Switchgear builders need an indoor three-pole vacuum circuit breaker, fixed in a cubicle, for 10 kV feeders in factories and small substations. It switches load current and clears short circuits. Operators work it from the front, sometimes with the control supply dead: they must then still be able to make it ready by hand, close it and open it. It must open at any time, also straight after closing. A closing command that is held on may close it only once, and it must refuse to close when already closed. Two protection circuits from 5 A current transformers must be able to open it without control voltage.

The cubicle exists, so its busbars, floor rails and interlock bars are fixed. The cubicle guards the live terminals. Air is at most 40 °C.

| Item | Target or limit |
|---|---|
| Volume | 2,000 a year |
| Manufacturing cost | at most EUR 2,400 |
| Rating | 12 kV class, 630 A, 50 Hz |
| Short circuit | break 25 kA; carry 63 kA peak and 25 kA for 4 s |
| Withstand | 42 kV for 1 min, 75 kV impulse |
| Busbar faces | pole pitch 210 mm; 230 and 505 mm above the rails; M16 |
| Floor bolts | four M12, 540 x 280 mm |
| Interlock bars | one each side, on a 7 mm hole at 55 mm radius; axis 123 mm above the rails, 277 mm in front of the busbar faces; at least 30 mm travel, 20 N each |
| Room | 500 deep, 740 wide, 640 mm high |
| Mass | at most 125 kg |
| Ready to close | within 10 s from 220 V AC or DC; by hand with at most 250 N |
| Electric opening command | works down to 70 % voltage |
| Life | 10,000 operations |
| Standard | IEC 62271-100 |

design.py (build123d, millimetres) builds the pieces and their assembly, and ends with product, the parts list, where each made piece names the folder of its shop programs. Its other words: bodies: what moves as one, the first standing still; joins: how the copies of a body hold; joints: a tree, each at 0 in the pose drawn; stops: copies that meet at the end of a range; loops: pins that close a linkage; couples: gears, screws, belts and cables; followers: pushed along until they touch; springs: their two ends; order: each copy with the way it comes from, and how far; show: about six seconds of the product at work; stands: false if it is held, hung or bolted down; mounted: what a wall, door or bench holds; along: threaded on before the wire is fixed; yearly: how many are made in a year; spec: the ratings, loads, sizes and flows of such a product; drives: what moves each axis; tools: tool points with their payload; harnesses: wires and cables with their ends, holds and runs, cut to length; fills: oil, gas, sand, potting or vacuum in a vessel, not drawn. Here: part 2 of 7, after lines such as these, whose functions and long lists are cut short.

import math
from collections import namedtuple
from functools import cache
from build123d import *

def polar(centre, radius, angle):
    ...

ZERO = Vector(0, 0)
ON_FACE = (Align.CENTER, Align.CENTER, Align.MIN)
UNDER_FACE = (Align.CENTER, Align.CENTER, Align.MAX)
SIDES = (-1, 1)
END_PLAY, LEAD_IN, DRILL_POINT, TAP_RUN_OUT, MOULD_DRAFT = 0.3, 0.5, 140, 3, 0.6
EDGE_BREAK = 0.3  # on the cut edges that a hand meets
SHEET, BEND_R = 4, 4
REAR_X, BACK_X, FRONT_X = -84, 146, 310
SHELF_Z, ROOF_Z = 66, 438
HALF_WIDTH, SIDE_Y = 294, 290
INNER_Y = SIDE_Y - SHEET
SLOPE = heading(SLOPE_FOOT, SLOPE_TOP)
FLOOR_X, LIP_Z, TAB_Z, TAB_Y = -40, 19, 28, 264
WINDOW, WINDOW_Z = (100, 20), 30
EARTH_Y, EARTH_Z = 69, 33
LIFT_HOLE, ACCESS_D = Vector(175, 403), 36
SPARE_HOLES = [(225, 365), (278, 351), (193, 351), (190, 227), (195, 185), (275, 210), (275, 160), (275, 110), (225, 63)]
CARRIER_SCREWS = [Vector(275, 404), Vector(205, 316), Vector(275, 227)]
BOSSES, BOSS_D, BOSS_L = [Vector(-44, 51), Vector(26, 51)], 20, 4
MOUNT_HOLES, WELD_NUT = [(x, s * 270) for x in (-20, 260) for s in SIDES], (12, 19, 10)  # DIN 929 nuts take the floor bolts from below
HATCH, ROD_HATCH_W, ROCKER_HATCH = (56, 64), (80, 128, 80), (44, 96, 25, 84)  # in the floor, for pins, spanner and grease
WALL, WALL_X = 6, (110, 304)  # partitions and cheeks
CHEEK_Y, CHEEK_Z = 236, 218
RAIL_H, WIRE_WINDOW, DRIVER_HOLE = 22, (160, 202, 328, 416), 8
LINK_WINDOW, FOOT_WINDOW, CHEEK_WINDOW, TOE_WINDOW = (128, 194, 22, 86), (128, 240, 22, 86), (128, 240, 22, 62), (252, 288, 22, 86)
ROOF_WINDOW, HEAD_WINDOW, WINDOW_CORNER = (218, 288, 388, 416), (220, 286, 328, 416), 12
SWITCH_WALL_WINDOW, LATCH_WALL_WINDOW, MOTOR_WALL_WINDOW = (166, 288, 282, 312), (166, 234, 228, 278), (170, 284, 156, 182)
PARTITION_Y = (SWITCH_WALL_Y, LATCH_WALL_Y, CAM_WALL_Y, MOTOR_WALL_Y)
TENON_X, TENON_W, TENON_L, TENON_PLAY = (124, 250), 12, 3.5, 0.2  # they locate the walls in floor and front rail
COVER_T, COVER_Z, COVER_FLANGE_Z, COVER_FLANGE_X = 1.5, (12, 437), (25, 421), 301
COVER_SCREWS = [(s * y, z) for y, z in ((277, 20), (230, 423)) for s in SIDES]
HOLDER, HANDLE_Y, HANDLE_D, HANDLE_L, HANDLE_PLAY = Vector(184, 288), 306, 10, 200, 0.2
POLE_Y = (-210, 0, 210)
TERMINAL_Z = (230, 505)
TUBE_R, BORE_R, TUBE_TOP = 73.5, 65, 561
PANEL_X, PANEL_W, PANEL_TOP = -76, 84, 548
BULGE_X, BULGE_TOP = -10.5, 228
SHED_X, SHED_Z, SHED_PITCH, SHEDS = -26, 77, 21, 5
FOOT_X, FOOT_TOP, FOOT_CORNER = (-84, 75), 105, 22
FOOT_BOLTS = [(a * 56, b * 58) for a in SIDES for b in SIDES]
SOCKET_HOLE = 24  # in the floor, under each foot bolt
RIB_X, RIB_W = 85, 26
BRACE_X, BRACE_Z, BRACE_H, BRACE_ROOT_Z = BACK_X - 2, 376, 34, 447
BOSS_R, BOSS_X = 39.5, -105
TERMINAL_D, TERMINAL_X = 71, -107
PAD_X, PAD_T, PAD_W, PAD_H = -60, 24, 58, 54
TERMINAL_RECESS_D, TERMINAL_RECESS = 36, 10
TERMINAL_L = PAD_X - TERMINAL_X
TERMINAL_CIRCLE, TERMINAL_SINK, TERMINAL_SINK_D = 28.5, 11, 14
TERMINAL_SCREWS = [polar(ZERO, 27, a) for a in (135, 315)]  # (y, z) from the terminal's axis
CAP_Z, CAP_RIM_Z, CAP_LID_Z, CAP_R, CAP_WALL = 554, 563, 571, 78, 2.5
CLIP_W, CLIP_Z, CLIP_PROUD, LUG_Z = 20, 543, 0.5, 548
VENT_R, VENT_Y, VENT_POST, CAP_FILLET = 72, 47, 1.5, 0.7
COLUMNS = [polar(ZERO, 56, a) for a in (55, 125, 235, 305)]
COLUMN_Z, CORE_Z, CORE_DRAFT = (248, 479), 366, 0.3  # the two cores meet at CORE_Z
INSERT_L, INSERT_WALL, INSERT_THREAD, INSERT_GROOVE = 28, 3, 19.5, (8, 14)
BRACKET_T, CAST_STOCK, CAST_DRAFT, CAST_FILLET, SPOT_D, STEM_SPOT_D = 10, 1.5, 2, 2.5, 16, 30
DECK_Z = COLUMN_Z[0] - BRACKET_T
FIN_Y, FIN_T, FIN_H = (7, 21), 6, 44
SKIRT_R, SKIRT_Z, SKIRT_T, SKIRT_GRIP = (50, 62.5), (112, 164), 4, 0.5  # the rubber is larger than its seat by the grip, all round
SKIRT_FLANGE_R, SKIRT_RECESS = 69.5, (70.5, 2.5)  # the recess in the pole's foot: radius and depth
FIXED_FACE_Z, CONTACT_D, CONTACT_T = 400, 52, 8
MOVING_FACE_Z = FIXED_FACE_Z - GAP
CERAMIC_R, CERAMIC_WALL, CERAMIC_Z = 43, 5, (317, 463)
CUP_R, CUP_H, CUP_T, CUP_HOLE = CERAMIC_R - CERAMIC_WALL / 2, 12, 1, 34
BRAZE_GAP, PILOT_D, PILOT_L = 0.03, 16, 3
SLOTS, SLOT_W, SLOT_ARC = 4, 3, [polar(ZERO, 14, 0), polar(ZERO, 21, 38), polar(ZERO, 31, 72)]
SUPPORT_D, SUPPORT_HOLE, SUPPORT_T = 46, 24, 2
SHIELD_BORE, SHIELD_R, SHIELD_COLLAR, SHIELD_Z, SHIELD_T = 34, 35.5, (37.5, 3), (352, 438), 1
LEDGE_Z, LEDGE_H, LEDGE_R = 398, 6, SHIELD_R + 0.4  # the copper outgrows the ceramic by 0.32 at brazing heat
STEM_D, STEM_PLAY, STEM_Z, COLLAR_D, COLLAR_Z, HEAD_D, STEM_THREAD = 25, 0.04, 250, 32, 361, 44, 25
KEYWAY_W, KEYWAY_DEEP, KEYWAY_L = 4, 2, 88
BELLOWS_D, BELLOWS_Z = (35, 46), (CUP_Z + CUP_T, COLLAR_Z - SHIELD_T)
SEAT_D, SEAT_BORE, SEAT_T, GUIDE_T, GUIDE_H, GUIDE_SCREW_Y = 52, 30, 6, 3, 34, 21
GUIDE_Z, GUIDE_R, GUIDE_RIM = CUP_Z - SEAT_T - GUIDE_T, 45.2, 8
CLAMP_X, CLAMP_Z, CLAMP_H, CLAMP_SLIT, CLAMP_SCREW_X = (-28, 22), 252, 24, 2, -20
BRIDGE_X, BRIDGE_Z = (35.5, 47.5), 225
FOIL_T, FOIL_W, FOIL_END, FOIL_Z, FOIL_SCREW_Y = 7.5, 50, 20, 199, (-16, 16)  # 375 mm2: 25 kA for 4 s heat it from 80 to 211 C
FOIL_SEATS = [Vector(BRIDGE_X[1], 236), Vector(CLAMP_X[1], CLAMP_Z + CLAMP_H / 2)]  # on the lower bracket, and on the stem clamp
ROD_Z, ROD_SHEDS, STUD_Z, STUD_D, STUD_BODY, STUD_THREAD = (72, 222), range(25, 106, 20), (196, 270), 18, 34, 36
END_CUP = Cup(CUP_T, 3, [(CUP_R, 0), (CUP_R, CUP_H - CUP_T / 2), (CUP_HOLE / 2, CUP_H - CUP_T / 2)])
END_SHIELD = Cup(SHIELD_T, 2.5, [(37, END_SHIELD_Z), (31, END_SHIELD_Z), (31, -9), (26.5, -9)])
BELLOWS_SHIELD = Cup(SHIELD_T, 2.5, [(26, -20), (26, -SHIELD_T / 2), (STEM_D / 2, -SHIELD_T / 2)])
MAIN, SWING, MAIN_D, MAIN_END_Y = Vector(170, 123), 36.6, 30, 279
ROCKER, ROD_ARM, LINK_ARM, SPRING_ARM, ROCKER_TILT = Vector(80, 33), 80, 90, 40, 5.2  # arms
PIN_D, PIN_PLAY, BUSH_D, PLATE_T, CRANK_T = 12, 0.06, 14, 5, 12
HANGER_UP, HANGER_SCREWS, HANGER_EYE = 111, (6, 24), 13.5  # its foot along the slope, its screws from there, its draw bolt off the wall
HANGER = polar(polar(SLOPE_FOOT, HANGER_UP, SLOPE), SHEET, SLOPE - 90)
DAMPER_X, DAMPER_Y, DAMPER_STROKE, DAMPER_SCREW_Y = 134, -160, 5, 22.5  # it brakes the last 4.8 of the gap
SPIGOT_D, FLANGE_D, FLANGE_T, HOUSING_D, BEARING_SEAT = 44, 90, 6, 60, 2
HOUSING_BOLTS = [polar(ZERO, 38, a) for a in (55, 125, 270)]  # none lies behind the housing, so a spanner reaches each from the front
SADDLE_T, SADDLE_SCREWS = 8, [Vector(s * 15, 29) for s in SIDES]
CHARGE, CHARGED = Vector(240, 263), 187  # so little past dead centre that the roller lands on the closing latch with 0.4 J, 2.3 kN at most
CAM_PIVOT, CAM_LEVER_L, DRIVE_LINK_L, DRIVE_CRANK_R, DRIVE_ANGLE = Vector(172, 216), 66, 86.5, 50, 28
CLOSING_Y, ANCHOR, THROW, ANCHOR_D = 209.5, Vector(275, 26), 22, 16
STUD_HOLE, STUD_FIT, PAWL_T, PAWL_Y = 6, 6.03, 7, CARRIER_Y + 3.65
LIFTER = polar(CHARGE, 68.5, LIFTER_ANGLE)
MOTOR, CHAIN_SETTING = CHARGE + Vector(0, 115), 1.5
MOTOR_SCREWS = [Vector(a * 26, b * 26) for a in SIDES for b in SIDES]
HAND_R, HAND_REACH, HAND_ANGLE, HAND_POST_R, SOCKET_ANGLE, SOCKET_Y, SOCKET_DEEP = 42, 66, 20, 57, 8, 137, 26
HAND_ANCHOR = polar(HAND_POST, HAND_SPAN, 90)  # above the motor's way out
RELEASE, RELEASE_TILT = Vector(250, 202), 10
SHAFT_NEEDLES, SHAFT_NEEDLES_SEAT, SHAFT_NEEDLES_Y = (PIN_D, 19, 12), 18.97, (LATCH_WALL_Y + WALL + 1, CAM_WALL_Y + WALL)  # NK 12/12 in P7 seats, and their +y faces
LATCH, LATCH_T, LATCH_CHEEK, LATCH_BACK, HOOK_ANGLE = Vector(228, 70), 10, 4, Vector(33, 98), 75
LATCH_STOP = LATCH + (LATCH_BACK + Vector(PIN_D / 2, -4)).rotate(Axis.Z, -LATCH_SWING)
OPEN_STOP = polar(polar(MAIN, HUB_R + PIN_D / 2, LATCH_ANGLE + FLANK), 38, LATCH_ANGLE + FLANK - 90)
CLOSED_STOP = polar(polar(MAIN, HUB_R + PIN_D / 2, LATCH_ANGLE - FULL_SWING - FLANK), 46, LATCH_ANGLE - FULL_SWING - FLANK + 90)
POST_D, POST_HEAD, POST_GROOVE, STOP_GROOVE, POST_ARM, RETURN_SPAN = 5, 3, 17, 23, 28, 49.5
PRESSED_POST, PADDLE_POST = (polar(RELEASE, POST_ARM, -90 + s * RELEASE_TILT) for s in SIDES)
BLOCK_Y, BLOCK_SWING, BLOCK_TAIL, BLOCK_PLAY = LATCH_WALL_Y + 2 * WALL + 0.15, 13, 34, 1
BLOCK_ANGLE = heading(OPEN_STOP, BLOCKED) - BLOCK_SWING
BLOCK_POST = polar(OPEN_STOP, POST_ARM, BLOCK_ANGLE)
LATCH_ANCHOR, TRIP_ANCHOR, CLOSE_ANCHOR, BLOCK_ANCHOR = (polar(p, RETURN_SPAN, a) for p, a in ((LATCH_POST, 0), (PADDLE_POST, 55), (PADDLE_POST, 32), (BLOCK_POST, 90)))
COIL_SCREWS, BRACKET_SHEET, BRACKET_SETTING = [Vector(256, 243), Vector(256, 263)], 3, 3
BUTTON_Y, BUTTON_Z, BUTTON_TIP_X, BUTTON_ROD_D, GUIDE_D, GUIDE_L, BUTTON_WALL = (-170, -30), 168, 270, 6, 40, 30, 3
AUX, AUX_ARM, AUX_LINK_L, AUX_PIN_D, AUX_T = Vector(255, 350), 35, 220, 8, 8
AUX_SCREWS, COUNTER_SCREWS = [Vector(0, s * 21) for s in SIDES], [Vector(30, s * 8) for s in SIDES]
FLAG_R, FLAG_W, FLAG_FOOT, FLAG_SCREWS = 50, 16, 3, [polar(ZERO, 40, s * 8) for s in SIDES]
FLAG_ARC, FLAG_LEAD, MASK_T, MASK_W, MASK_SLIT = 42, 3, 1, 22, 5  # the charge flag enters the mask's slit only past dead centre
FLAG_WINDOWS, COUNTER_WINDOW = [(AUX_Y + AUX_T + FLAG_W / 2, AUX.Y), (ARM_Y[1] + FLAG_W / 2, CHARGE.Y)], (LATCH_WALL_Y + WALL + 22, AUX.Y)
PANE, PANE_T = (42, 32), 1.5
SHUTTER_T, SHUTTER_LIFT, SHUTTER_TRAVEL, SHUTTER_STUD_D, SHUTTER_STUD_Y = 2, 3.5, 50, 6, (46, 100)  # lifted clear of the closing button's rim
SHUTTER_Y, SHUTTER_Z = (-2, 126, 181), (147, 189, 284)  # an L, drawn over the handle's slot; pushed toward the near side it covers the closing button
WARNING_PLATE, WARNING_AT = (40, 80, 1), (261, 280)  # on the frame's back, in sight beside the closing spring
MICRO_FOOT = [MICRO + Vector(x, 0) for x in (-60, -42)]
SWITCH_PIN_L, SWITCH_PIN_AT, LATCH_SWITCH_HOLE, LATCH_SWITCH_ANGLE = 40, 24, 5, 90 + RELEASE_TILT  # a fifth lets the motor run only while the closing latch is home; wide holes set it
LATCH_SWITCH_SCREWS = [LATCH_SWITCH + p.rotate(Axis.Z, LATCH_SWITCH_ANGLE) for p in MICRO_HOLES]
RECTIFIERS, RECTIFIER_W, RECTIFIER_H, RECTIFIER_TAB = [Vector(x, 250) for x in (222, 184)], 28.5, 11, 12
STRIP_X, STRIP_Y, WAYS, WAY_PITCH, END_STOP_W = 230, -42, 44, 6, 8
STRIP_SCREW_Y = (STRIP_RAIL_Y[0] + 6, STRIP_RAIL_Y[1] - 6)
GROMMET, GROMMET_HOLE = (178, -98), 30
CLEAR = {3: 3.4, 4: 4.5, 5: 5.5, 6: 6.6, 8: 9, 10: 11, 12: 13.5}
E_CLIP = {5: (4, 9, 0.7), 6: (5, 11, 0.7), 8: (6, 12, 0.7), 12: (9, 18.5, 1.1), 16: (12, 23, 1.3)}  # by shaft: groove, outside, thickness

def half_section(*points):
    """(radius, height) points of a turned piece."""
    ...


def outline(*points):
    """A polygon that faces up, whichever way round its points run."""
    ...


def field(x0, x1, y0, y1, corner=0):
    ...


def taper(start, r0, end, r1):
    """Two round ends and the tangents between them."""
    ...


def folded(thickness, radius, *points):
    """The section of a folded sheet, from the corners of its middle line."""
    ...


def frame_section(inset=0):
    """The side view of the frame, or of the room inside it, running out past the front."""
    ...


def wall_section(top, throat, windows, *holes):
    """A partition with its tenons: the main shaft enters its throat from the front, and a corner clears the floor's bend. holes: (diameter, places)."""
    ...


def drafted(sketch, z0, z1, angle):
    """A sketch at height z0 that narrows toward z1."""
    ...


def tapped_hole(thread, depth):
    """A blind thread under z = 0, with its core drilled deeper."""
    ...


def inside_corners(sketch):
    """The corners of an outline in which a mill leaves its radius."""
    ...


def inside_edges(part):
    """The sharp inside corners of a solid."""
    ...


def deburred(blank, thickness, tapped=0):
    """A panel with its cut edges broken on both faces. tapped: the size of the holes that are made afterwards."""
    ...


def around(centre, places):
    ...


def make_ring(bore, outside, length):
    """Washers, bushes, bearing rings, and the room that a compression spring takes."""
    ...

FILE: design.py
@cache
def make_e_clip(shaft):
    groove, outside, thick = E_CLIP[shaft]
    with BuildPart() as clip:
        with BuildSketch():
            Circle(outside / 2)
            Circle(groove / 2, mode=Mode.SUBTRACT)
            add(field(0, outside, -0.41 * groove, 0.41 * groove), mode=Mode.SUBTRACT)
        extrude(amount=thick)
    return clip.part


def headed_pin(d, grip):
    """A pin with a groove for its E-clip; the head bears on z = 0 and the shank points to -z."""
    groove, _, thick = E_CLIP[d]
    r, start = (d - PIN_PLAY) / 2, -grip - END_PLAY
    end = start - thick - 0.05
    with BuildPart() as pin:
        revolve(half_section((0, 3), (d / 2 + 1, 3), (d / 2 + 1.5, 2.5), (d / 2 + 1.5, 0), (r, 0), (r, start), (groove / 2, start),
                             (groove / 2, end), (r, end), (r, end - 1.7), (r - 0.8, end - 2.5), (0, end - 2.5)), Axis.Z)
    return pin.part


def compression_spring(coil, length):
    return make_ring(coil.outside - 2 * coil.wire, coil.outside, length)


def tension_spring(coil, length):
    """The length runs between the middles of the hooks' wires."""
    wire, outside = coil.wire, coil.outside
    r = (outside - wire) / 2
    hook = 1.5 * r
    with BuildPart() as spring:
        with BuildSketch(Plane.XZ):
            with Locations((0, length / 2)):
                SlotOverall(length + wire, 2 * r + wire, rotation=90)
                SlotOverall(length - wire, 2 * r - wire, rotation=90, mode=Mode.SUBTRACT)
        extrude(amount=wire / 2, both=True)
        chamfer(spring.edges().group_by(Axis.Y)[0] + spring.edges().group_by(Axis.Y)[-1], 0.4 * wire)
        with Locations((0, 0, length / 2)):
            Box(2 * outside, outside, length - 2 * hook, mode=Mode.SUBTRACT)
        with Locations((0, 0, hook)):
            add(make_ring(outside - 2 * wire - 0.1, outside + 0.1, length - 2 * hook))
        Box(2 * outside, 2 * outside, length, align=ON_FACE, mode=Mode.INTERSECT)  # the hooks' crowns
    return spring.part


# ======== Frame and cover
@cache
def shell_blank():
    """Rear wall, shelf, slope, back and roof, folded from one sheet."""
    with BuildPart() as shell:
        with BuildSketch(Plane.XZ):
            add(frame_section())
            add(frame_section(SHEET), mode=Mode.SUBTRACT)
            add(field(FRONT_X, 3 * FRONT_X, -1, ROOF_Z + 1), mode=Mode.SUBTRACT)
            add(field(FLOOR_X, FRONT_X, -1, SHEET + 1), mode=Mode.SUBTRACT)
        extrude(amount=HALF_WIDTH, both=True)
        with BuildSketch(Plane.YZ.offset(REAR_X)):
            with Locations(*[(y, WINDOW_Z) for y in POLE_Y]):
                RectangleRounded(*WINDOW, 1)
            with Locations((EARTH_Y, EARTH_Z)):
                Circle(CLEAR[12] / 2)
        extrude(amount=SHEET, mode=Mode.SUBTRACT)
        with BuildSketch(Plane.XY.offset(SHELF_Z)):
            with Locations(*[(0, y) for y in POLE_Y]):
                Circle(50)  # rod and cooling air
                with Locations(*FOOT_BOLTS):
                    Circle(CLEAR[10] / 2)
        extrude(amount=-SHEET, mode=Mode.SUBTRACT)
        with Locations(*[(x, y + dy) for y in POLE_Y for x, dy in FOOT_BOLTS if x < FLOOR_X]):
            Cylinder(SOCKET_HOLE / 2, SHEET, align=ON_FACE, mode=Mode.SUBTRACT)
        with BuildSketch(Plane.YZ.offset(BACK_X)):
            with Locations(*[(y, BRACE_Z) for y in POLE_Y]):
                Circle(6)
        extrude(amount=SHEET, mode=Mode.SUBTRACT)
        with BuildSketch(Plane.XY.offset(ROOF_Z)):
            with Locations(GROMMET):
                Circle(GROMMET_HOLE / 2)
            with Locations(*[(STRIP_X, y) for y in STRIP_SCREW_Y]):
                Circle(2)
        extrude(amount=-SHEET, mode=Mode.SUBTRACT)
        with Locations(*[across(polar(HANGER, up, SLOPE), y, SLOPE + 90) for y in POLE_Y for up in HANGER_SCREWS]):
            Cylinder(CLEAR[6] / 2, 3 * SHEET, mode=Mode.SUBTRACT)
    return shell.part


@cache
def make_shell():
    return deburred(shell_blank(), SHEET, tapped=4)


@cache
def floor_blank():
    with BuildPart() as floor:
        with BuildSketch(Plane.XZ):
            add(folded(SHEET, BEND_R, (FLOOR_X, SHEET / 2), (FRONT_X - SHEET / 2, SHEET / 2), (FRONT_X - SHEET / 2, TAB_Z)))
        extrude(amount=HALF_WIDTH, both=True)
        with BuildSketch(Plane.YZ.offset(FRONT_X)):
            add(field(-TAB_Y, TAB_Y, LIP_Z, TAB_Z))
            for s in SIDES:
                add(field(s * (INNER_Y - 1), s * HALF_WIDTH, LIP_Z, TAB_Z))
            with Locations(*COVER_SCREWS[:2]):
                Circle(2)
        extrude(amount=-SHEET, mode=Mode.SUBTRACT)
        with BuildSketch():
            for y, wide in zip(POLE_Y, ROD_HATCH_W):
                with Locations((0, y)):
                    RectangleRounded(HATCH[0], wide, 8)
                with Locations((MAIN.X, y)):
                    RectangleRounded(*HATCH, 8)
            x0, x1, y0, y1 = ROCKER_HATCH
            add([field(x0, x1, s * y0, s * y1, 6) for s in SIDES])
            with Locations(*[(x, y + WALL / 2) for x in TENON_X for y in (*PARTITION_Y, -CHEEK_Y - WALL, CHEEK_Y)]):
                Rectangle(TENON_W + TENON_PLAY, WALL + TENON_PLAY)
            with Locations(*[(x, y + dy) for y in POLE_Y[::2] for x, dy in FOOT_BOLTS if x > FLOOR_X]):
                Circle(SOCKET_HOLE / 2)
            with Locations(*MOUNT_HOLES):
                Circle(7)
            with Locations(*[(DAMPER_X, DAMPER_Y + s * DAMPER_SCREW_Y) for s in SIDES]):
                Circle(2)
        extrude(amount=SHEET, mode=Mode.SUBTRACT)
    return floor.part


@cache
def make_floor():
    return deburred(floor_blank(), SHEET, tapped=4)


@cache
def side_plate_blank():
    with BuildPart() as plate:
        with BuildSketch():
            add(frame_section(SHEET))
            add(field(REAR_X, FRONT_X - 1.5, 0, ROOF_Z), mode=Mode.INTERSECT)
            add(field(FRONT_X - SHEET - BEND_R, FRONT_X, 0, LIP_Z + 2), mode=Mode.SUBTRACT)
            for diameter, places in ((34, [LIFT_HOLE]), (ACCESS_D, [CHARGE]), (44, [MAIN]), (19, [(0, 41)]), (16, [ROCKER]), (12.5, [RELEASE]),
                                     (5, SPARE_HOLES), (CLEAR[5], CARRIER_SCREWS), (12, BOSSES)):
                with Locations(*places):
                    Circle(diameter / 2, mode=Mode.SUBTRACT)
        extrude(amount=SHEET)
    return plate.part


@cache
def make_side_plate():
    return deburred(side_plate_blank(), SHEET)


@cache
def make_side_boss():
    """Tapped M8, for the cubicle's side brackets."""
    with BuildPart() as boss:
        Cylinder(BOSS_D / 2, BOSS_L, align=ON_FACE)
        fillet(boss.edges().sort_by(Axis.Z)[-1], 1.5)
        Cylinder(5.9, SHEET, align=UNDER_FACE)
        Hole(4)
    return boss.part


@cache
def make_cheek():
    with BuildPart() as cheek:
        extrude(wall_section(CHEEK_Z, SPIGOT_D, [CHEEK_WINDOW], (6, around(MAIN, HOUSING_BOLTS)), (BUSH_D, [RELEASE]), (ANCHOR_D, [ANCHOR])), amount=WALL)
    return cheek.part


@cache
def make_switch_wall():
    with BuildPart() as wall:
        with BuildSketch():
            add(wall_section(ROOF_Z, MAIN_D + 4, [LINK_WINDOW, TOE_WINDOW, SWITCH_WALL_WINDOW, ROOF_WINDOW],
                             (PIN_D, [LATCH, OPEN_STOP, CLOSED_STOP, LATCH_STOP]), (BUSH_D, [RELEASE, AUX]), (6, COIL_SCREWS),
                             (CLEAR[5], around(AUX, AUX_SCREWS)), (DRIVER_HOLE, around(AUX, COUNTER_SCREWS)), (POST_D, [TRIP_ANCHOR]), (4, RECTIFIERS)))
            add(post_slot(), mode=Mode.SUBTRACT)
        extrude(amount=WALL)
    return wall.part


def post_slot():
    """Its ends stop a release paddle's post."""
    return field(PRESSED_POST.X - POST_D / 2, PADDLE_POST.X + POST_D / 2, PADDLE_POST.Y - 4, PADDLE_POST.Y + 4, 2)


@cache
def make_latch_wall():
    with BuildPart() as wall:
        with BuildSketch():
            add(wall_section(ROOF_Z, MAIN_D + 4, [LINK_WINDOW, LATCH_WALL_WINDOW, ROOF_WINDOW],
                             (PIN_D, [LATCH, OPEN_STOP, CLOSED_STOP, LATCH_STOP]), (BUSH_D, [AUX]), (SHAFT_NEEDLES_SEAT, [RELEASE]), (6, COIL_SCREWS + MICRO_FOOT),
                             (CLEAR[4], around(AUX, COUNTER_SCREWS)), (DRIVER_HOLE, around(AUX, AUX_SCREWS)), (POST_D, [LATCH_ANCHOR, CLOSE_ANCHOR, BLOCK_ANCHOR])))
            add(post_slot(), mode=Mode.SUBTRACT)
            raised = polar(OPEN_STOP, POST_ARM, BLOCK_ANGLE + BLOCK_SWING)  # the top of this slot stops the blocking pawl's post
            add(field(raised.X - 4, BLOCK_POST.X + 4, BLOCK_POST.Y - 4, raised.Y + POST_D / 2, 2), mode=Mode.SUBTRACT)
        extrude(amount=WALL)
    return wall.part


@cache
def make_cam_wall():
    with BuildPart() as wall:
        with BuildSketch():
            add(wall_section(ROOF_Z, MAIN_D + 4, [FOOT_WINDOW, HEAD_WINDOW], (PIN_D, [CAM_PIVOT]), (SHAFT_NEEDLES_SEAT, [RELEASE]), (CLEAR[8], [LIFTER]),
                             (DRIVER_HOLE, [PADDLE_POST]), (LATCH_SWITCH_HOLE, LATCH_SWITCH_SCREWS), (6, around(CHARGE, HOUSING_BOLTS) + around(MAIN, SADDLE_SCREWS))))
            add(taper(ANCHOR, 11, (FRONT_X, ANCHOR.Y + 12), 11), mode=Mode.SUBTRACT)  # the anchor pin's way in
            add(taper(CHARGE, SPIGOT_D / 2, (FRONT_X, CHARGE.Y), SPIGOT_D / 2), mode=Mode.SUBTRACT)
        extrude(amount=WALL)
    return wall.part


@cache
def make_motor_wall():
    with BuildPart() as wall:
        with BuildSketch():
            add(wall_section(ROOF_Z, MAIN_D + 4, [LINK_WINDOW, MOTOR_WALL_WINDOW], (PIN_D, [CAM_PIVOT]), (ANCHOR_D, [ANCHOR]), (6, around(CHARGE, HOUSING_BOLTS)),
                             (POST_D, [HAND_ANCHOR]), (SHAFT_NEEDLES[1] + 1, [RELEASE])))  # the last lets the reamer through to the closing shaft's seats
            with Locations(*around(MOTOR, MOTOR_SCREWS)):
                SlotCenterToCenter(CHAIN_SETTING, CLEAR[6], rotation=90, mode=Mode.SUBTRACT)  # sets the chain's slack
            add(taper(CHARGE, SPIGOT_D / 2, (FRONT_X, CHARGE.Y), SPIGOT_D / 2), mode=Mode.SUBTRACT)
            add(taper(MOTOR, 17, (FRONT_X, MOTOR.Y), 17), mode=Mode.SUBTRACT)
        extrude(amount=WALL)
    return wall.part


@cache
def make_pivot_lug():
    """Stands between floor and shelf and carries a rocker's pin."""
    with BuildPart() as lug:
        with BuildSketch():
            add(field(-18, 14, SHEET - ROCKER.Y, SHELF_Z - SHEET - ROCKER.Y))
            Circle(PIN_D / 2, mode=Mode.SUBTRACT)
        extrude(amount=WALL)
    return lug.part


@cache
def make_front_rail():
    with BuildPart() as rail:
        with BuildSketch():
            Rectangle(2 * INNER_Y, RAIL_H)
            with Locations(*[(y, 0) for y, _ in COVER_SCREWS[2:]]):
                Circle(2, mode=Mode.SUBTRACT)
            with Locations(*[(y + WALL / 2, 0) for y in PARTITION_Y]):
                Rectangle(WALL + TENON_PLAY, TENON_W + TENON_PLAY, mode=Mode.SUBTRACT)
        extrude(amount=SHEET)
    return rail.part


@cache
def front_cover_blank():
    x, y = COVER_T / 2, SIDE_Y + 0.5 + COVER_T / 2
    with BuildPart() as cover:
        with BuildSketch(Plane.XY.offset(COVER_FLANGE_Z[0])):
            add(folded(COVER_T, COVER_T, (COVER_FLANGE_X - FRONT_X, -y), (x, -y), (x, y), (COVER_FLANGE_X - FRONT_X, y)))
        extrude(amount=COVER_FLANGE_Z[1] - COVER_FLANGE_Z[0])
        with BuildSketch(Plane.YZ):
            add(field(2 - SIDE_Y, SIDE_Y - 2, *COVER_Z, 2))
        extrude(amount=COVER_T)
        with BuildSketch(Plane.YZ):  # openings for buttons, flags, counter and handle
            with Locations(*[(y, BUTTON_Z) for y in BUTTON_Y]):
                Circle(GUIDE_D / 2 + 0.25)
            with Locations(*FLAG_WINDOWS):
                RectangleRounded(FLAG_W, 22, 2)
            with Locations(COUNTER_WINDOW):
                RectangleRounded(32, 11, 2)
            with Locations((SOCKET_Y, CHARGE.Y - 17.5)):
                SlotOverall(70, HANDLE_D + 1.2, rotation=90)  # too narrow for a finger
            with Locations(*[(y, BUTTON_Z) for y in SHUTTER_STUD_Y]):
                Circle(STUD_HOLE / 2)
            with Locations(*COVER_SCREWS):
                Circle(2.5)
        extrude(amount=COVER_T, mode=Mode.SUBTRACT)
    return cover.part


@cache
def make_front_cover():
    return deburred(front_cover_blank(), COVER_T)


@cache
def make_window_pane():
    """Bonded behind a window of the cover; it keeps fingers from the levers that carry the flags."""
    with BuildPart() as pane:
        with BuildSketch():
            RectangleRounded(*PANE, 3)
        extrude(amount=PANE_T)
    return pane.part


@cache
def make_flag_mask():
    """A Z, spot-welded behind the cover (x = 0). Its slit lies close to the charge flag, so that it reads the same from any height."""
    foot, face, web = -MASK_T / 2, CHARGE.X + FLAG_R + 2 - FRONT_X, -PANE[1] / 2 - 3
    with BuildPart() as mask:
        with BuildSketch(Plane.XZ):
            add(folded(MASK_T, MASK_T, (foot, web - 14), (foot, web), (face, web), (face, -web)))
        extrude(amount=MASK_W / 2, both=True)
        with BuildSketch(Plane.YZ.offset(face)):
            RectangleRounded(FLAG_W, MASK_SLIT, 1)
        extrude(amount=MASK_T, both=True, mode=Mode.SUBTRACT)
    return mask.part


@cache
def make_shutter():
    """Bares either the closing button or the charging handle's slot, never both. Its back is x = 0."""
    (start, arm, end), (low, step, top) = SHUTTER_Y, SHUTTER_Z
    first, last = SHUTTER_STUD_Y[0], SHUTTER_STUD_Y[1] + SHUTTER_TRAVEL
    with BuildPart() as shutter:
        with BuildSketch(Plane.YZ) as face:
            add(outline((start, low), (end, low), (end, top), (arm, top), (arm, step), (start, step)))
            fillet(face.vertices(), 4)
            with Locations(((first + last) / 2, BUTTON_Z)):  # the slot's ends stop the shutter on its studs
                SlotOverall(last - first + SHUTTER_STUD_D, SHUTTER_STUD_D + 0.2, mode=Mode.SUBTRACT)
        extrude(amount=SHUTTER_T)
    return deburred(shutter.part, SHUTTER_T)


@cache
def make_shutter_stud():
    """Pressed into the cover, whose face is z = 0; the shutter slides between its collar and an E-clip."""
    (groove, _, thick), seat, r = E_CLIP[SHUTTER_STUD_D], STUD_FIT / 2, (SHUTTER_STUD_D - PIN_PLAY) / 2
    clip = SHUTTER_LIFT + SHUTTER_T + END_PLAY
    end = clip + thick + 0.05
    with BuildPart() as stud:
        revolve(half_section((0, -COVER_T), (seat - 0.3, -COVER_T), (seat, 0.3 - COVER_T), (seat, 0), (6, 0), (6, SHUTTER_LIFT), (r, SHUTTER_LIFT), (r, clip), (groove / 2, clip),
                             (groove / 2, end), (r, end), (r, end + 0.9), (r - 0.5, end + 1.4), (0, end + 1.4)), Axis.Z)
    return stud.part


@cache
def make_warning_plate():
    wide, high, thick = WARNING_PLATE
    with BuildPart() as plate:
        with BuildSketch():
            RectangleRounded(wide, high, 3)
        extrude(amount=thick)
    return plate.part


@cache
def make_hole_plug():
    """Snaps into the far side plate, in front of the closing spring's crank."""
    r = ACCESS_D / 2
    with BuildPart() as plug:
        revolve(half_section((0, 0), (r - 1.5, 0), (r - 1.5, -SHEET - 4), (r - 0.5, -SHEET - 4), (r + 0.4, -SHEET), (r, -SHEET), (r, 0), (r + 2, 0), (r + 1, 1.5), (0, 1.5)), Axis.Z)
    return plug.part


@cache
def make_earth_tag():
    with BuildPart() as tag:
        with BuildSketch():
            add(taper(ZERO, 11, (24, 0), 4.5))
            Circle(6.5, mode=Mode.SUBTRACT)
        extrude(amount=0.5)
    return tag.part


@cache
def make_handle_holder():
    """Welded on the far side plate; the handle lies in its fork under a clamp screw."""
    reach, fork = HANDLE_Y - SIDE_Y, (HANDLE_D + HANDLE_PLAY) / 2
    with BuildPart() as holder:
        with BuildSketch(Plane.YZ):
            add(outline((0, -32), (reach + 4, -32), (reach + 9, -8), (reach + 9, 8), (reach + 4, 26), (0, 26)))
        extrude(amount=12, both=True)
        extrude(taper((0, reach), fork, (0, 2 * reach), fork), amount=40, both=True, mode=Mode.SUBTRACT)
        with Locations((0, reach)):
            Cylinder(3, 12, rotation=(0, -90, 0), align=ON_FACE, mode=Mode.SUBTRACT)
    return holder.part


@cache
def make_charging_handle():
    with BuildPart() as handle:
        Cylinder(HANDLE_D / 2, HANDLE_L, align=ON_FACE)
        chamfer(handle.edges().filter_by(GeomType.CIRCLE), 1)
    return handle.part


@cache
def make_handle_grip():
    bore = HANDLE_D / 2 - 0.2
    with BuildPart() as grip:
        with BuildSketch(Plane.XZ):
            with BuildLine():
                flank = Spline((7, 0), (13, 4), (14.5, 14), (12.5, 38), (8, 64))
                Polyline(flank @ 1, (bore, 64), (bore, 20), (0, 20), (0, 0), flank @ 0)
            make_face()
        revolve(axis=Axis.Z)
    return grip.part


# ======== Poles
def cylinder_core(mouth, larger=0):
    """The bore from one end to where the cores meet, with a channel for the brackets' pads."""
    flare = larger + abs(mouth - CORE_Z) * math.tan(math.radians(CORE_DRAFT))
    side = PAD_W / 2 + 1 + flare
    with BuildPart() as core:
        revolve(half_section((0, mouth), (BORE_R + flare, mouth), (BORE_R + larger, CORE_Z), (0, CORE_Z)), Axis.Z)
        add(drafted(field(PAD_X - 0.5 - flare, 0, -side, side, 3 + flare), mouth, CORE_Z, CORE_DRAFT))
    return core.part


@cache
def make_cylinder():
    """The cast epoxy pole housing; z = 0 is the floor under its axis. The mould parts at x = 0, cores draw up and down."""
    with BuildPart() as panel:
        with BuildSketch(Plane.XY.offset(SHELF_Z + 10)):
            add(field(PANEL_X, 0, -PANEL_W / 2, PANEL_W / 2, 3))
        extrude(amount=PANEL_TOP - SHELF_Z - 10)
        fillet(panel.edges().group_by(Axis.Z)[-1], 2.5)
    with BuildPart() as bulge:
        with Locations((BULGE_X, 0, SHELF_Z + 10)):
            Cylinder(TUBE_R - 0.2, BULGE_TOP - SHELF_Z - 10, align=ON_FACE)
        fillet(bulge.edges().sort_by(Axis.Z)[-1], 6)
        with BuildSketch(Plane.XY.offset(SHED_Z + (SHEDS - 1) * SHED_PITCH)):
            add(field(2 * PANEL_X, PANEL_X, -TUBE_R, TUBE_R))
        extrude(amount=BULGE_TOP, mode=Mode.SUBTRACT)
    with BuildPart() as foot:
        with BuildSketch(Plane.XY.offset(SHELF_Z)):
            add(field(*FOOT_X, -TUBE_R - 0.3, TUBE_R + 0.3, FOOT_CORNER))
        extrude(amount=FOOT_TOP - SHELF_Z)
        fillet(foot.edges().group_by(Axis.Z)[-1], 4)
        fillet(foot.edges().group_by(Axis.Z)[0], 2)
    with BuildPart() as shed:
        with BuildSketch(Plane.XZ) as rim:
            add(outline((0, -5), (50, -5), (TUBE_R - 0.5, -1.7), (TUBE_R - 0.5, 1.7), (50, 5), (0, 5)))
            fillet(rim.vertices().group_by(Axis.X)[-1], 1.5)
        revolve(axis=Axis.Z)
    with BuildPart() as rib:
        with BuildSketch(Plane.XZ) as side:
            add(outline((60, 72), (RIB_X, 107), (RIB_X, BRACE_Z - BRACE_H / 2 - 1), (BRACE_X, BRACE_Z - BRACE_H / 2), (BRACE_X, BRACE_Z + BRACE_H / 2),
                        (RIB_X, BRACE_ROOT_Z), (RIB_X, TUBE_TOP - 3), (60, TUBE_TOP)))
            fillet([v for v in side.vertices() if v.X > TUBE_R], 5)
        extrude(amount=RIB_W / 2, both=True)
        fillet([e for e in rib.edges() if abs(e.center().Y) > 1 and e.center().X > BORE_R], 4)
    with BuildPart() as boss:
        with BuildSketch(Plane.XZ) as flank:
            add(outline((0, -16), (BOSS_R + 2.4, -16), (BOSS_R + 2.4, 0.2), (BOSS_R + 0.5, 2), (BOSS_R, PANEL_X - BOSS_X), (0, PANEL_X - BOSS_X)))
            fillet([v for v in flank.vertices() if v.X > 1 and v.Y > 1], 2.5)
        revolve(axis=Axis.Z)
    with BuildPart() as cylinder:
        with Locations((0, 0, SHELF_Z + 10)):
            Cylinder(TUBE_R, TUBE_TOP - SHELF_Z - 10, align=ON_FACE)
        fillet(cylinder.edges().sort_by(Axis.Z)[-1], 1)
        for feature in (foot, bulge, panel, rib):
            add(feature.part)
        with Locations(*[(SHED_X, 0, SHED_Z + k * SHED_PITCH) for k in range(SHEDS)]):
            add(shed.part)
        with Locations(*[Location((PANEL_X, 0, z), (0, -90, 0)) for z in TERMINAL_Z]):
            add(boss.part)
        with BuildSketch(Plane.YZ):  # lugs for the cap's clips
            for s in SIDES:
                add(outline(*[(s * (TUBE_R + out), LUG_Z + up) for out, up in ((-1, 0), (1.3, 0), (1.3, 3), (-1, 8))]))
        extrude(amount=4, both=True)
        for start, end, proud in ((FOOT_TOP - 5, CLIP_Z - 0.5, 0.45), (SHELF_Z + 2.5, FOOT_TOP - 4.5, 0.75)):  # the mould's seam, on tube and foot
            with BuildSketch(Plane.XY.offset(start)):
                add([outline((-1, s * (TUBE_R - 0.2)), (1, s * (TUBE_R - 0.2)), (0, s * (TUBE_R + proud))) for s in SIDES])
            extrude(amount=end - start)
        for mouth in (SHELF_Z, TUBE_TOP):
            add(cylinder_core(mouth), mode=Mode.SUBTRACT)
        with Locations((0, 0, SHELF_Z)):  # for the skirt's flange
            Cone(SKIRT_RECESS[0] + 0.2, *SKIRT_RECESS, align=ON_FACE, mode=Mode.SUBTRACT)
        add([drafted(taper(c, 11, c * 1.08, 12), CORE_Z, end, CORE_DRAFT) for c in COLUMNS for end in COLUMN_Z])
        with BuildSketch(Plane.YZ.offset(PAD_X + 2)):
            with Locations(*[(0, z) for z in TERMINAL_Z]):
                Circle(TERMINAL_D / 2 + 0.4)
        extrude(amount=-2 * TERMINAL_L, mode=Mode.SUBTRACT)
        for size, places in ((10, foot_insert_places(0)), (8, column_insert_places(0))):
            room = revolve(insert_section(size), Axis.Z, mode=Mode.PRIVATE)
            with Locations(*places):
                add(room, mode=Mode.SUBTRACT)
    return cylinder.part


@cache
def make_bore_skirt():
    """Silicone, pushed into the foot of the bore with insulating paste, and pulled out to reach the conductors. The shelf clamps its flange.

    Its hanging sleeve makes 250 of creepage from the lower terminal to the shelf."""
    (sleeve, wall), (hem, top) = SKIRT_R, SKIRT_Z
    web, lean = top - SKIRT_T, 0.6
    with BuildPart() as skirt:
        add(cylinder_core(SHELF_Z, SKIRT_GRIP))
        with Locations((0, 0, SHELF_Z)):
            Cylinder(SKIRT_FLANGE_R, SKIRT_RECESS[1] + SKIRT_GRIP, align=ON_FACE)
        with BuildSketch(Plane.XZ) as section:
            add(outline((TUBE_R, SHELF_Z), (TUBE_R, top - 3 * SKIRT_T), (BORE_R, top), (sleeve - lean, top), (sleeve, hem), (sleeve + SKIRT_T - lean, hem), (sleeve + SKIRT_T, web),
                        (wall - 2 * lean, web), (wall, SHELF_Z)))
            fillet([v for v in section.vertices() if v.X < wall], 1.5)
        revolve(axis=Axis.Z, mode=Mode.INTERSECT)
    return skirt.part


def foot_insert_places(y):
    return [*(Pos(x, y + dy, SHELF_Z) for x, dy in FOOT_BOLTS), aim((BACK_X, y, BRACE_Z), REARWARD)]


def column_insert_places(y):
    return [aim((c.X, y + c.Y, z), way) for z, way in zip(COLUMN_Z, (UP, DOWN)) for c in COLUMNS]


def insert_section(thread):
    """Knurled against turning, grooved against pulling out."""
    r, (low, high) = thread / 2 + INSERT_WALL, INSERT_GROOVE
    return half_section((0, 0), (r, 0), (r, low), (r - 1, low + 1), (r - 1, high - 1), (r, high), (r, INSERT_L - 2), (r - 2, INSERT_L), (0, INSERT_L))


def blind_insert(thread):
    with BuildPart() as insert:
        revolve(insert_section(thread), Axis.Z)
        add(tapped_hole(thread, INSERT_THREAD), rotation=(180, 0, 0), mode=Mode.SUBTRACT)
    return insert.part


@cache
def make_foot_insert():
    return blind_insert(10)


@cache
def make_column_insert():
    return blind_insert(8)


@cache
def cap_hollow():
    """The cap's inside, with the notch that straddles the cylinder's rib."""
    inner, post, clip, lid = TUBE_R + 0.3, VENT_R - VENT_POST + 0.2, CLIP_Z - TUBE_TOP, CAP_LID_Z - TUBE_TOP
    with BuildPart() as hollow:
        add(drafted(field(BORE_R, CAP_R + 1, -RIB_W / 2 - 1, RIB_W / 2 + 1), CAP_Z - TUBE_TOP, 0, 2))
        fillet(hollow.edges().group_by(Axis.Z)[-1].filter_by(Axis.X), CAP_FILLET)
        extrude(hollow.faces().sort_by(Axis.Z)[0], amount=CAP_Z - CLIP_Z)
        Cylinder(inner + CAP_WALL, -clip, align=UNDER_FACE, mode=Mode.INTERSECT)
        with BuildSketch(Plane.XZ) as section:
            add(outline((0, lid), (post - 0.2, lid), (post, 0), (inner, 0), (inner + 0.3, clip), (0, clip)))
            fillet([v for v in section.vertices() if v.X > 1 and v.Y > -1], CAP_FILLET)
        revolve(axis=Axis.Z)
    return hollow.part

@cache
def make_cap():
    """A rim that clips on the cylinder and a lid on four posts; the rim's lip rests on z = 0."""
    outer = TUBE_R + 0.3 + CAP_WALL
    clip, skirt, lug, rim, lid = (z - TUBE_TOP for z in (CLIP_Z, CAP_Z, LUG_Z, CAP_RIM_Z, CAP_LID_Z))
    with BuildPart() as clips:
        with Locations((0, 0, clip)):
            Cylinder(outer + CLIP_PROUD, rim - 0.3 - clip, align=ON_FACE)
            chamfer(clips.edges().sort_by(Axis.Z)[-1], 1.2)
            Box(CLIP_W, 2 * CAP_R, rim - clip, align=ON_FACE, mode=Mode.INTERSECT)
    with BuildPart() as vents:
        with BuildSketch(Plane.XY.offset(rim + 0.4)):
            add([field(a * CLIP_W / 2, a * CAP_R, b * VENT_Y, b * CAP_R) for a in SIDES for b in SIDES])
        extrude(amount=lid - rim - 1.2)
        fillet(vents.edges(), CAP_FILLET)
    with BuildPart() as cap:
        with BuildSketch(Plane.XZ) as section:
            add(outline((0, clip), (outer, clip), (outer, rim), (VENT_R, rim + 0.3), (VENT_R, lid), (CAP_R, lid + 0.3), (CAP_R, lid + CAP_WALL), (0, lid + CAP_WALL)))
            fillet(section.vertices().sort_by_distance((CAP_R, lid + CAP_WALL))[0], 1.8)
            fillet([v for v in section.vertices() if 0 < v.Y < lid + 0.1], CAP_FILLET)
        revolve(axis=Axis.Z)
        add(clips.part)
        add(cap_hollow(), mode=Mode.SUBTRACT)
        with BuildSketch(Plane.XZ):
            add([field(s * CLIP_W / 2, 2 * s * CAP_R, 2 * clip, skirt, 2 * CAP_FILLET) for s in SIDES])
            add(field(-6.5, 6.5, lug - 0.1, lug + 7, 2 * CAP_FILLET))
        extrude(amount=CAP_R, both=True, mode=Mode.SUBTRACT)
        add(vents.part, mode=Mode.SUBTRACT)
    return cap.part


@cache
def make_terminal():
    """The busbar face is z = 0: M16 for a bar or lug with a 17 mm hole, and four M8."""
    with BuildPart() as terminal:
        Cylinder(TERMINAL_D / 2, TERMINAL_L, align=ON_FACE)
        chamfer(terminal.edges().filter_by(GeomType.CIRCLE), 0.8)
        Cylinder(8, TERMINAL_L, align=ON_FACE, mode=Mode.SUBTRACT)
        with Locations((0, 0, TERMINAL_L)):  # it bears on the bracket with the ring under its screws
            Hole(TERMINAL_RECESS_D / 2, TERMINAL_RECESS)
        with PolarLocations(TERMINAL_CIRCLE, 4):
            add(tapped_hole(8, 16), rotation=(180, 0, 0), mode=Mode.SUBTRACT)
        with Locations(*TERMINAL_SCREWS):
            Cylinder(CLEAR[8] / 2, TERMINAL_L, align=ON_FACE, mode=Mode.SUBTRACT)
            Cylinder(TERMINAL_SINK_D / 2, TERMINAL_SINK, align=ON_FACE, mode=Mode.SUBTRACT)
        chamfer([mouth.edge() for mouth in terminal.faces().sort_by(Axis.Z)[0].inner_wires()], EDGE_BREAK)
    return terminal.part


def deck_section():
    """A bracket's outline as cast, with the nose of its pad and a bay at each side for the cooling air."""
    with BuildSketch() as deck:
        Circle(BORE_R - 0.5)
        with Locations((0, -BORE_R), (0, BORE_R)):
            Circle(23, mode=Mode.SUBTRACT)
        fillet([v for v in deck.vertices() if abs(v.X) > 1 and abs(v.Y) > 1], 4)
        split(bisect_by=Plane.YZ.offset(PAD_X))
        add(field(PAD_X - 2 * CAST_STOCK, 0, 1 - PAD_W / 2, PAD_W / 2 - 1, 3))
        fillet(inside_corners(deck), 1.5)
    return deck.sketch


def pad_block(parting, end):
    """The pad that a terminal bolts to, from the die's parting to one end; the deck's outline trims it."""
    with BuildPart() as pad:
        add(drafted(field(PAD_X - PAD_T, PAD_X + PAD_T, -PAD_W / 2, PAD_W / 2, 4), parting, end, CAST_DRAFT))
        fillet(pad.edges().filter_by_position(Axis.Z, end - 0.1, end + 0.1), 1.5)
    return pad.part


def machined_bracket(casting, pad_z, screw_side):
    """Faces and taps the pad; drills the deck and spot-faces it from above (+1) or below (-1)."""
    with BuildPart() as bracket:
        add(casting)
        split(bisect_by=Plane.YZ.offset(PAD_X))
        with Locations(*[Location((PAD_X, p.X, pad_z + p.Y), (0, -90, 0)) for p in TERMINAL_SCREWS]):
            add(tapped_hole(8, 15), mode=Mode.SUBTRACT)
        with Locations(*COLUMNS):
            Hole(CLEAR[8] / 2)
        with BuildSketch(Plane.XY.offset(BRACKET_T * (screw_side > 0))):
            with Locations(*COLUMNS):
                Circle(SPOT_D / 2 + 1)
        extrude(amount=screw_side * BRACKET_T, mode=Mode.SUBTRACT)
    return bracket.part


@cache
def upper_casting():
    """Gravity die cast, parted under the deck. Its fins stiffen the deck and give the interrupter's heat to the rising air."""
    top, pad_top = BRACKET_T + 1, TERMINAL_Z[1] - COLUMN_Z[1] + PAD_H / 2
    with BuildPart() as casting:
        with Locations((0, 0, top)):
            Cylinder(2 * BORE_R, top + CAST_STOCK, align=UNDER_FACE)
        for y, start, end in zip(FIN_Y, (22, PAD_X + 14), (55, 50)):
            add([drafted(taper((start, s * y), FIN_T / 2, (end, s * y), FIN_T / 2), top, FIN_H, CAST_DRAFT) for s in SIDES])
        fillet(casting.edges().group_by(Axis.Z)[-1], 1.2)
        add(pad_block(-CAST_STOCK, pad_top))
        fillet([edge for edge in inside_edges(casting) if edge.center().Z > top + 1], CAST_FILLET)
        fillet(inside_edges(casting), CAST_FILLET - 0.5)
        add(drafted(deck_section(), -CAST_STOCK, pad_top + 1, CAST_DRAFT), mode=Mode.INTERSECT)
    return casting.part


@cache
def make_upper_bracket():
    """Bears on the columns and on the fixed stem with z = 0."""
    with BuildPart() as bracket:
        add(machined_bracket(upper_casting(), TERMINAL_Z[1] - COLUMN_Z[1], 1))
        split(bisect_by=Plane.XY)
        with Locations((0, 0, BRACKET_T + 1)):
            CounterBoreHole(CLEAR[12] / 2, STEM_SPOT_D / 2, 1)
    return bracket.part


@cache
def lower_casting():
    """Parted at the deck's top: four seats for the columns stand on it; the pad, and the bridge in front of the flexible link's window, hang under it."""
    top, pad_ends = BRACKET_T - 1, [TERMINAL_Z[0] - DECK_Z + s * PAD_H / 2 for s in SIDES]
    with BuildSketch() as deck:
        add(deck_section())
        add(field(BRIDGE_X[1] + CAST_STOCK + 0.5, 2 * BORE_R, -BORE_R, BORE_R), mode=Mode.SUBTRACT)
        fillet(deck.vertices().group_by(Axis.X)[-1], 3)
    with BuildPart() as casting:
        with Locations((0, 0, top)):
            Cylinder(2 * BORE_R, top + 1, align=UNDER_FACE)
        add([pad_block(top, end) for end in pad_ends])
        fillet(inside_edges(casting), CAST_FILLET)
        add(drafted(field(BRIDGE_X[0], BORE_R, -FOIL_W / 2 - 1, FOIL_W / 2 + 1, 3), -1, BRIDGE_Z - DECK_Z, CAST_DRAFT))
        with Locations(*around(Vector(0, 0, top), COLUMNS)):
            Cone(SPOT_D / 2 + 0.3, SPOT_D / 2, 1 + CAST_STOCK, align=ON_FACE)
        fillet(inside_edges(casting), CAST_FILLET - 0.5)
        add(drafted(deck.sketch, top, pad_ends[0] - 1, CAST_DRAFT) + drafted(deck.sketch, top, pad_ends[1] + 1, CAST_DRAFT), mode=Mode.INTERSECT)
        revolve(half_section((0, -1), (15.5, -1), (15, top), (0, top)), Axis.Z, mode=Mode.SUBTRACT)
        add(drafted(field(CLAMP_X[1] - 2, BRIDGE_X[0] - 3, -FOIL_W / 2 - 2, FOIL_W / 2 + 2, 3), -1, top, CAST_DRAFT), mode=Mode.SUBTRACT)
    return casting.part


@cache
def make_lower_bracket():
    """Bears on the columns with z = BRACKET_T."""
    with BuildPart() as bracket:
        add(machined_bracket(lower_casting(), TERMINAL_Z[0] - DECK_Z, -1))
        with Locations(*around(Vector(0, 0, BRACKET_T), COLUMNS)):
            Cylinder(SPOT_D / 2 + 1, CAST_STOCK, align=ON_FACE, mode=Mode.SUBTRACT)
        split(bisect_by=Plane.YZ.offset(BRIDGE_X[1]), keep=Keep.BOTTOM)
        with BuildSketch(Plane.YZ.offset(BRIDGE_X[1])):
            with Locations(*[(y, FOIL_SEATS[0].Y - DECK_Z) for y in FOIL_SCREW_Y]):
                Circle(4)
        extrude(amount=BRIDGE_X[0] - BRIDGE_X[1] - 5, mode=Mode.SUBTRACT)
    return bracket.part


@cache
def make_envelope(stock=0):
    """Glazed alumina with ground, metallised ends; the vapour shield's collar is brazed on its ledge."""
    high, ledge, bore, seat = CERAMIC_Z[1] - CERAMIC_Z[0], LEDGE_Z - CERAMIC_Z[0], CERAMIC_R - CERAMIC_WALL, LEDGE_R - stock
    with BuildPart() as envelope:
        revolve(half_section((bore, -stock), (CERAMIC_R, -stock), (CERAMIC_R, high + stock), (bore, high + stock), (bore, ledge), (seat, ledge),
                             (seat, ledge - LEDGE_H + stock), (bore, ledge - LEDGE_H - bore + LEDGE_R)), Axis.Z)
        chamfer(envelope.edges().group_by(Axis.Z)[0] + envelope.edges().group_by(Axis.Z)[-1], 0.4 + stock)
    return envelope.part


def drawn(cup):
    with BuildPart() as shell:
        with BuildSketch(Plane.XZ):
            add(folded(cup.sheet, cup.radius, *cup.line))
        revolve(axis=Axis.Z)
    return shell.part


@cache
def make_end_cup():
    """Its thin wall is brazed edge-on to the envelope on z = 0, and gives as the steel shrinks more than the ceramic."""
    return drawn(END_CUP)


@cache
def make_end_shield():
    """Spot-welded to an end cup's floor, clear of its wall; it screens the edge where metal, ceramic and vacuum meet."""
    return drawn(END_SHIELD)


@cache
def make_vapour_shield():
    """Copper, to bear the arc and to yield at its braze. Its collar rests on the envelope's ledge with z = 0."""
    (low, top), (collar, high) = (z - LEDGE_Z for z in SHIELD_Z), SHIELD_COLLAR
    with BuildPart() as shield:
        revolve(half_section((SHIELD_BORE, low), (SHIELD_R, low), (SHIELD_R, 0), (collar, 0), (collar, high), (SHIELD_R, high + collar - SHIELD_R), (SHIELD_R, top),
                             (SHIELD_BORE, top)), Axis.Z)
        fillet(shield.edges().group_by(Axis.Z)[0] + shield.edges().group_by(Axis.Z)[-1], 0.6)
    return shield.part


@cache
def make_bellows_shield():
    return drawn(BELLOWS_SHIELD)


@cache
def make_bellows():
    return make_ring(*BELLOWS_D, BELLOWS_Z[1] - BELLOWS_Z[0])


@cache
def contact_disc():
    """The face is z = 0; its middle is sunk, so that the arc starts on a ring."""
    with BuildPart() as disc:
        Cylinder(CONTACT_D / 2, CONTACT_T, align=ON_FACE)
        fillet(disc.edges().filter_by(GeomType.CIRCLE), 2)
        Cylinder(PILOT_D / 2, 1, align=ON_FACE, mode=Mode.SUBTRACT)
        with Locations((0, 0, CONTACT_T)):
            Hole(PILOT_D / 2, PILOT_L)
    return disc.part


@cache
def make_fixed_contact():
    """Spiral slots drive the arc round the rim."""
    with BuildPart() as contact:
        add(contact_disc())
        with BuildSketch():
            with BuildLine(mode=Mode.PRIVATE):
                spiral = ThreePointArc(*SLOT_ARC)
            with PolarLocations(0, SLOTS):
                SlotArc(spiral, SLOT_W)
        extrude(amount=CONTACT_T, mode=Mode.SUBTRACT)
    return contact.part


@cache
def make_moving_contact():
    """Of the other hand, so that the petals of the two contacts lie face to face."""
    with BuildPart() as contact:
        add(make_fixed_contact())
        mirror(about=Plane.XZ, mode=Mode.REPLACE)
    return contact.part


@cache
def make_contact_support():
    """Backs the petals against the closing blow."""
    return make_ring(SUPPORT_HOLE, SUPPORT_D, SUPPORT_T)


def stem_tip(r, back, side):
    """Section points of the steps that take the support and the contact, whose back lies at that height."""
    seat, pilot, shoulder, end = SUPPORT_HOLE / 2 - BRAZE_GAP, PILOT_D / 2 - BRAZE_GAP, back - side * SUPPORT_T, back + side * (PILOT_L - 0.1)
    return (r, shoulder), (seat, shoulder), (seat, back), (pilot, back), (pilot, end - side * 0.5), (pilot - 0.5, end), (0, end)


@cache
def make_fixed_stem():
    """Hangs from the upper bracket on z = 0."""
    head, back, neck = CERAMIC_Z[1] + CUP_H - COLUMN_Z[1], FIXED_FACE_Z + CONTACT_T - COLUMN_Z[1], CUP_HOLE / 2 - BRAZE_GAP
    with BuildPart() as stem:
        revolve(half_section((0, 0), (HEAD_D / 2 - 0.5, 0), (HEAD_D / 2, -0.5), (HEAD_D / 2, head), (neck, head), (neck, head - 4), (15, head - 6), *stem_tip(15, back, -1)), Axis.Z)
        add(tapped_hole(12, STEM_THREAD), mode=Mode.SUBTRACT)
    return stem.part


@cache
def make_moving_stem():
    r, collar, back = (STEM_D - STEM_PLAY) / 2, COLLAR_Z - STEM_Z, MOVING_FACE_Z - CONTACT_T - STEM_Z
    with BuildPart() as stem:
        revolve(half_section((0, 0), (r - 1, 0), (r, 1), (r, collar), (COLLAR_D / 2, collar), *stem_tip(COLLAR_D / 2, back, 1)), Axis.Z)
        add(tapped_hole(12, STEM_THREAD), rotation=(180, 0, 0), mode=Mode.SUBTRACT)
        with BuildSketch(Plane.YZ.offset(STEM_D / 2 - KEYWAY_DEEP)):  # the guide's key keeps the bellows from twisting
            SlotOverall(2 * KEYWAY_L, KEYWAY_W, rotation=90)
        extrude(amount=KEYWAY_DEEP, mode=Mode.SUBTRACT)
    return stem.part


@cache
def make_guide_seat():
    bore, spigot = SEAT_BORE / 2, CUP_HOLE / 2 - BRAZE_GAP
    with BuildPart() as seat:
        revolve(half_section((bore, 0), (SEAT_D / 2, 0), (SEAT_D / 2, SEAT_T), (spigot, SEAT_T), (spigot, SEAT_T + CUP_T), (bore, SEAT_T + CUP_T)), Axis.Z)
        chamfer(seat.edges().group_by(Axis.Z)[0], 0.5)
        with Locations(*[(0, s * GUIDE_SCREW_Y) for s in SIDES]):
            Hole(2)
    return seat.part


@cache
def make_stem_guide():
    """Bore and key fit the stem at the inner end and open toward the flange, whose rim centres the interrupter between the cylinder's four columns."""
    bore, outside, flare = STEM_D / 2 + 0.08, SEAT_BORE / 2 - 0.1, 0.35
    with BuildPart() as guide:
        revolve(half_section((bore + flare, 0), (GUIDE_R, 0), (GUIDE_R - 0.07, GUIDE_RIM - 1.5), (GUIDE_R - 0.8, GUIDE_RIM), (GUIDE_R - GUIDE_T + 0.2, GUIDE_RIM),
                             (GUIDE_R - GUIDE_T, GUIDE_T), (outside, GUIDE_T), (outside - flare, GUIDE_H), (bore, GUIDE_H)), Axis.Z)
        fillet(inside_edges(guide), 0.7)
        add(drafted(field(STEM_D / 2 - KEYWAY_DEEP + 0.2, bore + 1.2, 0.25 - KEYWAY_W / 2, KEYWAY_W / 2 - 0.25), GUIDE_H, 0, MOULD_DRAFT))
        fillet(inside_edges(guide), 0.5)  # small enough to pass the keyway's edges
        with Locations(*[(0, s * GUIDE_SCREW_Y) for s in SIDES]):
            Hole(CLEAR[4] / 2)
    return guide.part


@cache
def make_stem_clamp():
    with BuildPart() as clamp:
        extrude(field(*CLAMP_X, -FOIL_W / 2, FOIL_W / 2), amount=CLAMP_H)
        fillet(clamp.edges().filter_by(Axis.Y), 1.5)
        Hole(STEM_D / 2)
        with Locations(*[Location((CLAMP_X[1], y, CLAMP_H / 2), (0, 90, 0)) for y in FOIL_SCREW_Y]):
            add(tapped_hole(8, 14), mode=Mode.SUBTRACT)
        extrude(field(CLAMP_X[0], 0, -CLAMP_SLIT / 2, CLAMP_SLIT / 2), amount=CLAMP_H, mode=Mode.SUBTRACT)
        with Locations(Location((CLAMP_SCREW_X, 0, CLAMP_H / 2), (90, 0, 0))):
            Cylinder(CLEAR[8] / 2, FOIL_W, align=ON_FACE, mode=Mode.SUBTRACT)
            Cylinder(4, FOIL_W, align=UNDER_FACE, mode=Mode.SUBTRACT)
    return clamp.part


@cache
def make_flexible_link():
    """Seventy-five copper foils, welded solid at both ends. It hangs as a U with its legs along the stroke, so it rolls: 85 free, 0.08 % of strain."""
    fixed, moving = FOIL_SEATS
    wide, middle = fixed.X + FOIL_T - moving.X, (fixed.X + FOIL_T + moving.X) / 2
    with BuildPart() as link:
        with BuildSketch(Plane.XZ):
            for inset, mode in ((0, Mode.ADD), (FOIL_T, Mode.SUBTRACT)):
                add(taper((middle, FOIL_Z + wide / 2), wide / 2 - inset, (middle, GUIDE_Z), wide / 2 - inset), mode=mode)
            for start, seat in ((middle, fixed), (0, moving)):
                add(field(start, BORE_R, seat.Y + FOIL_END / 2, CORE_Z), mode=Mode.SUBTRACT)
        extrude(amount=FOIL_W / 2, both=True)
        with Locations(*[Location(spot(seat, y), (0, 90, 0)) for seat in FOIL_SEATS for y in FOIL_SCREW_Y]):
            Cylinder(CLEAR[8] / 2, FOIL_T, align=ON_FACE, mode=Mode.SUBTRACT)
    return link.part


def stud_section():
    """Knurled and grooved where the resin holds it; M12 above."""
    r, high = STUD_D / 2, STUD_Z[1] - STUD_Z[0]
    return half_section((0, 0), (r - 3, 0), (r, 3), (r, 8), (r - 2, 10), (r - 2, 15), (r, 17), (r, STUD_BODY), (6, STUD_BODY), (6, high - 1.2), (4.8, high), (0, high))
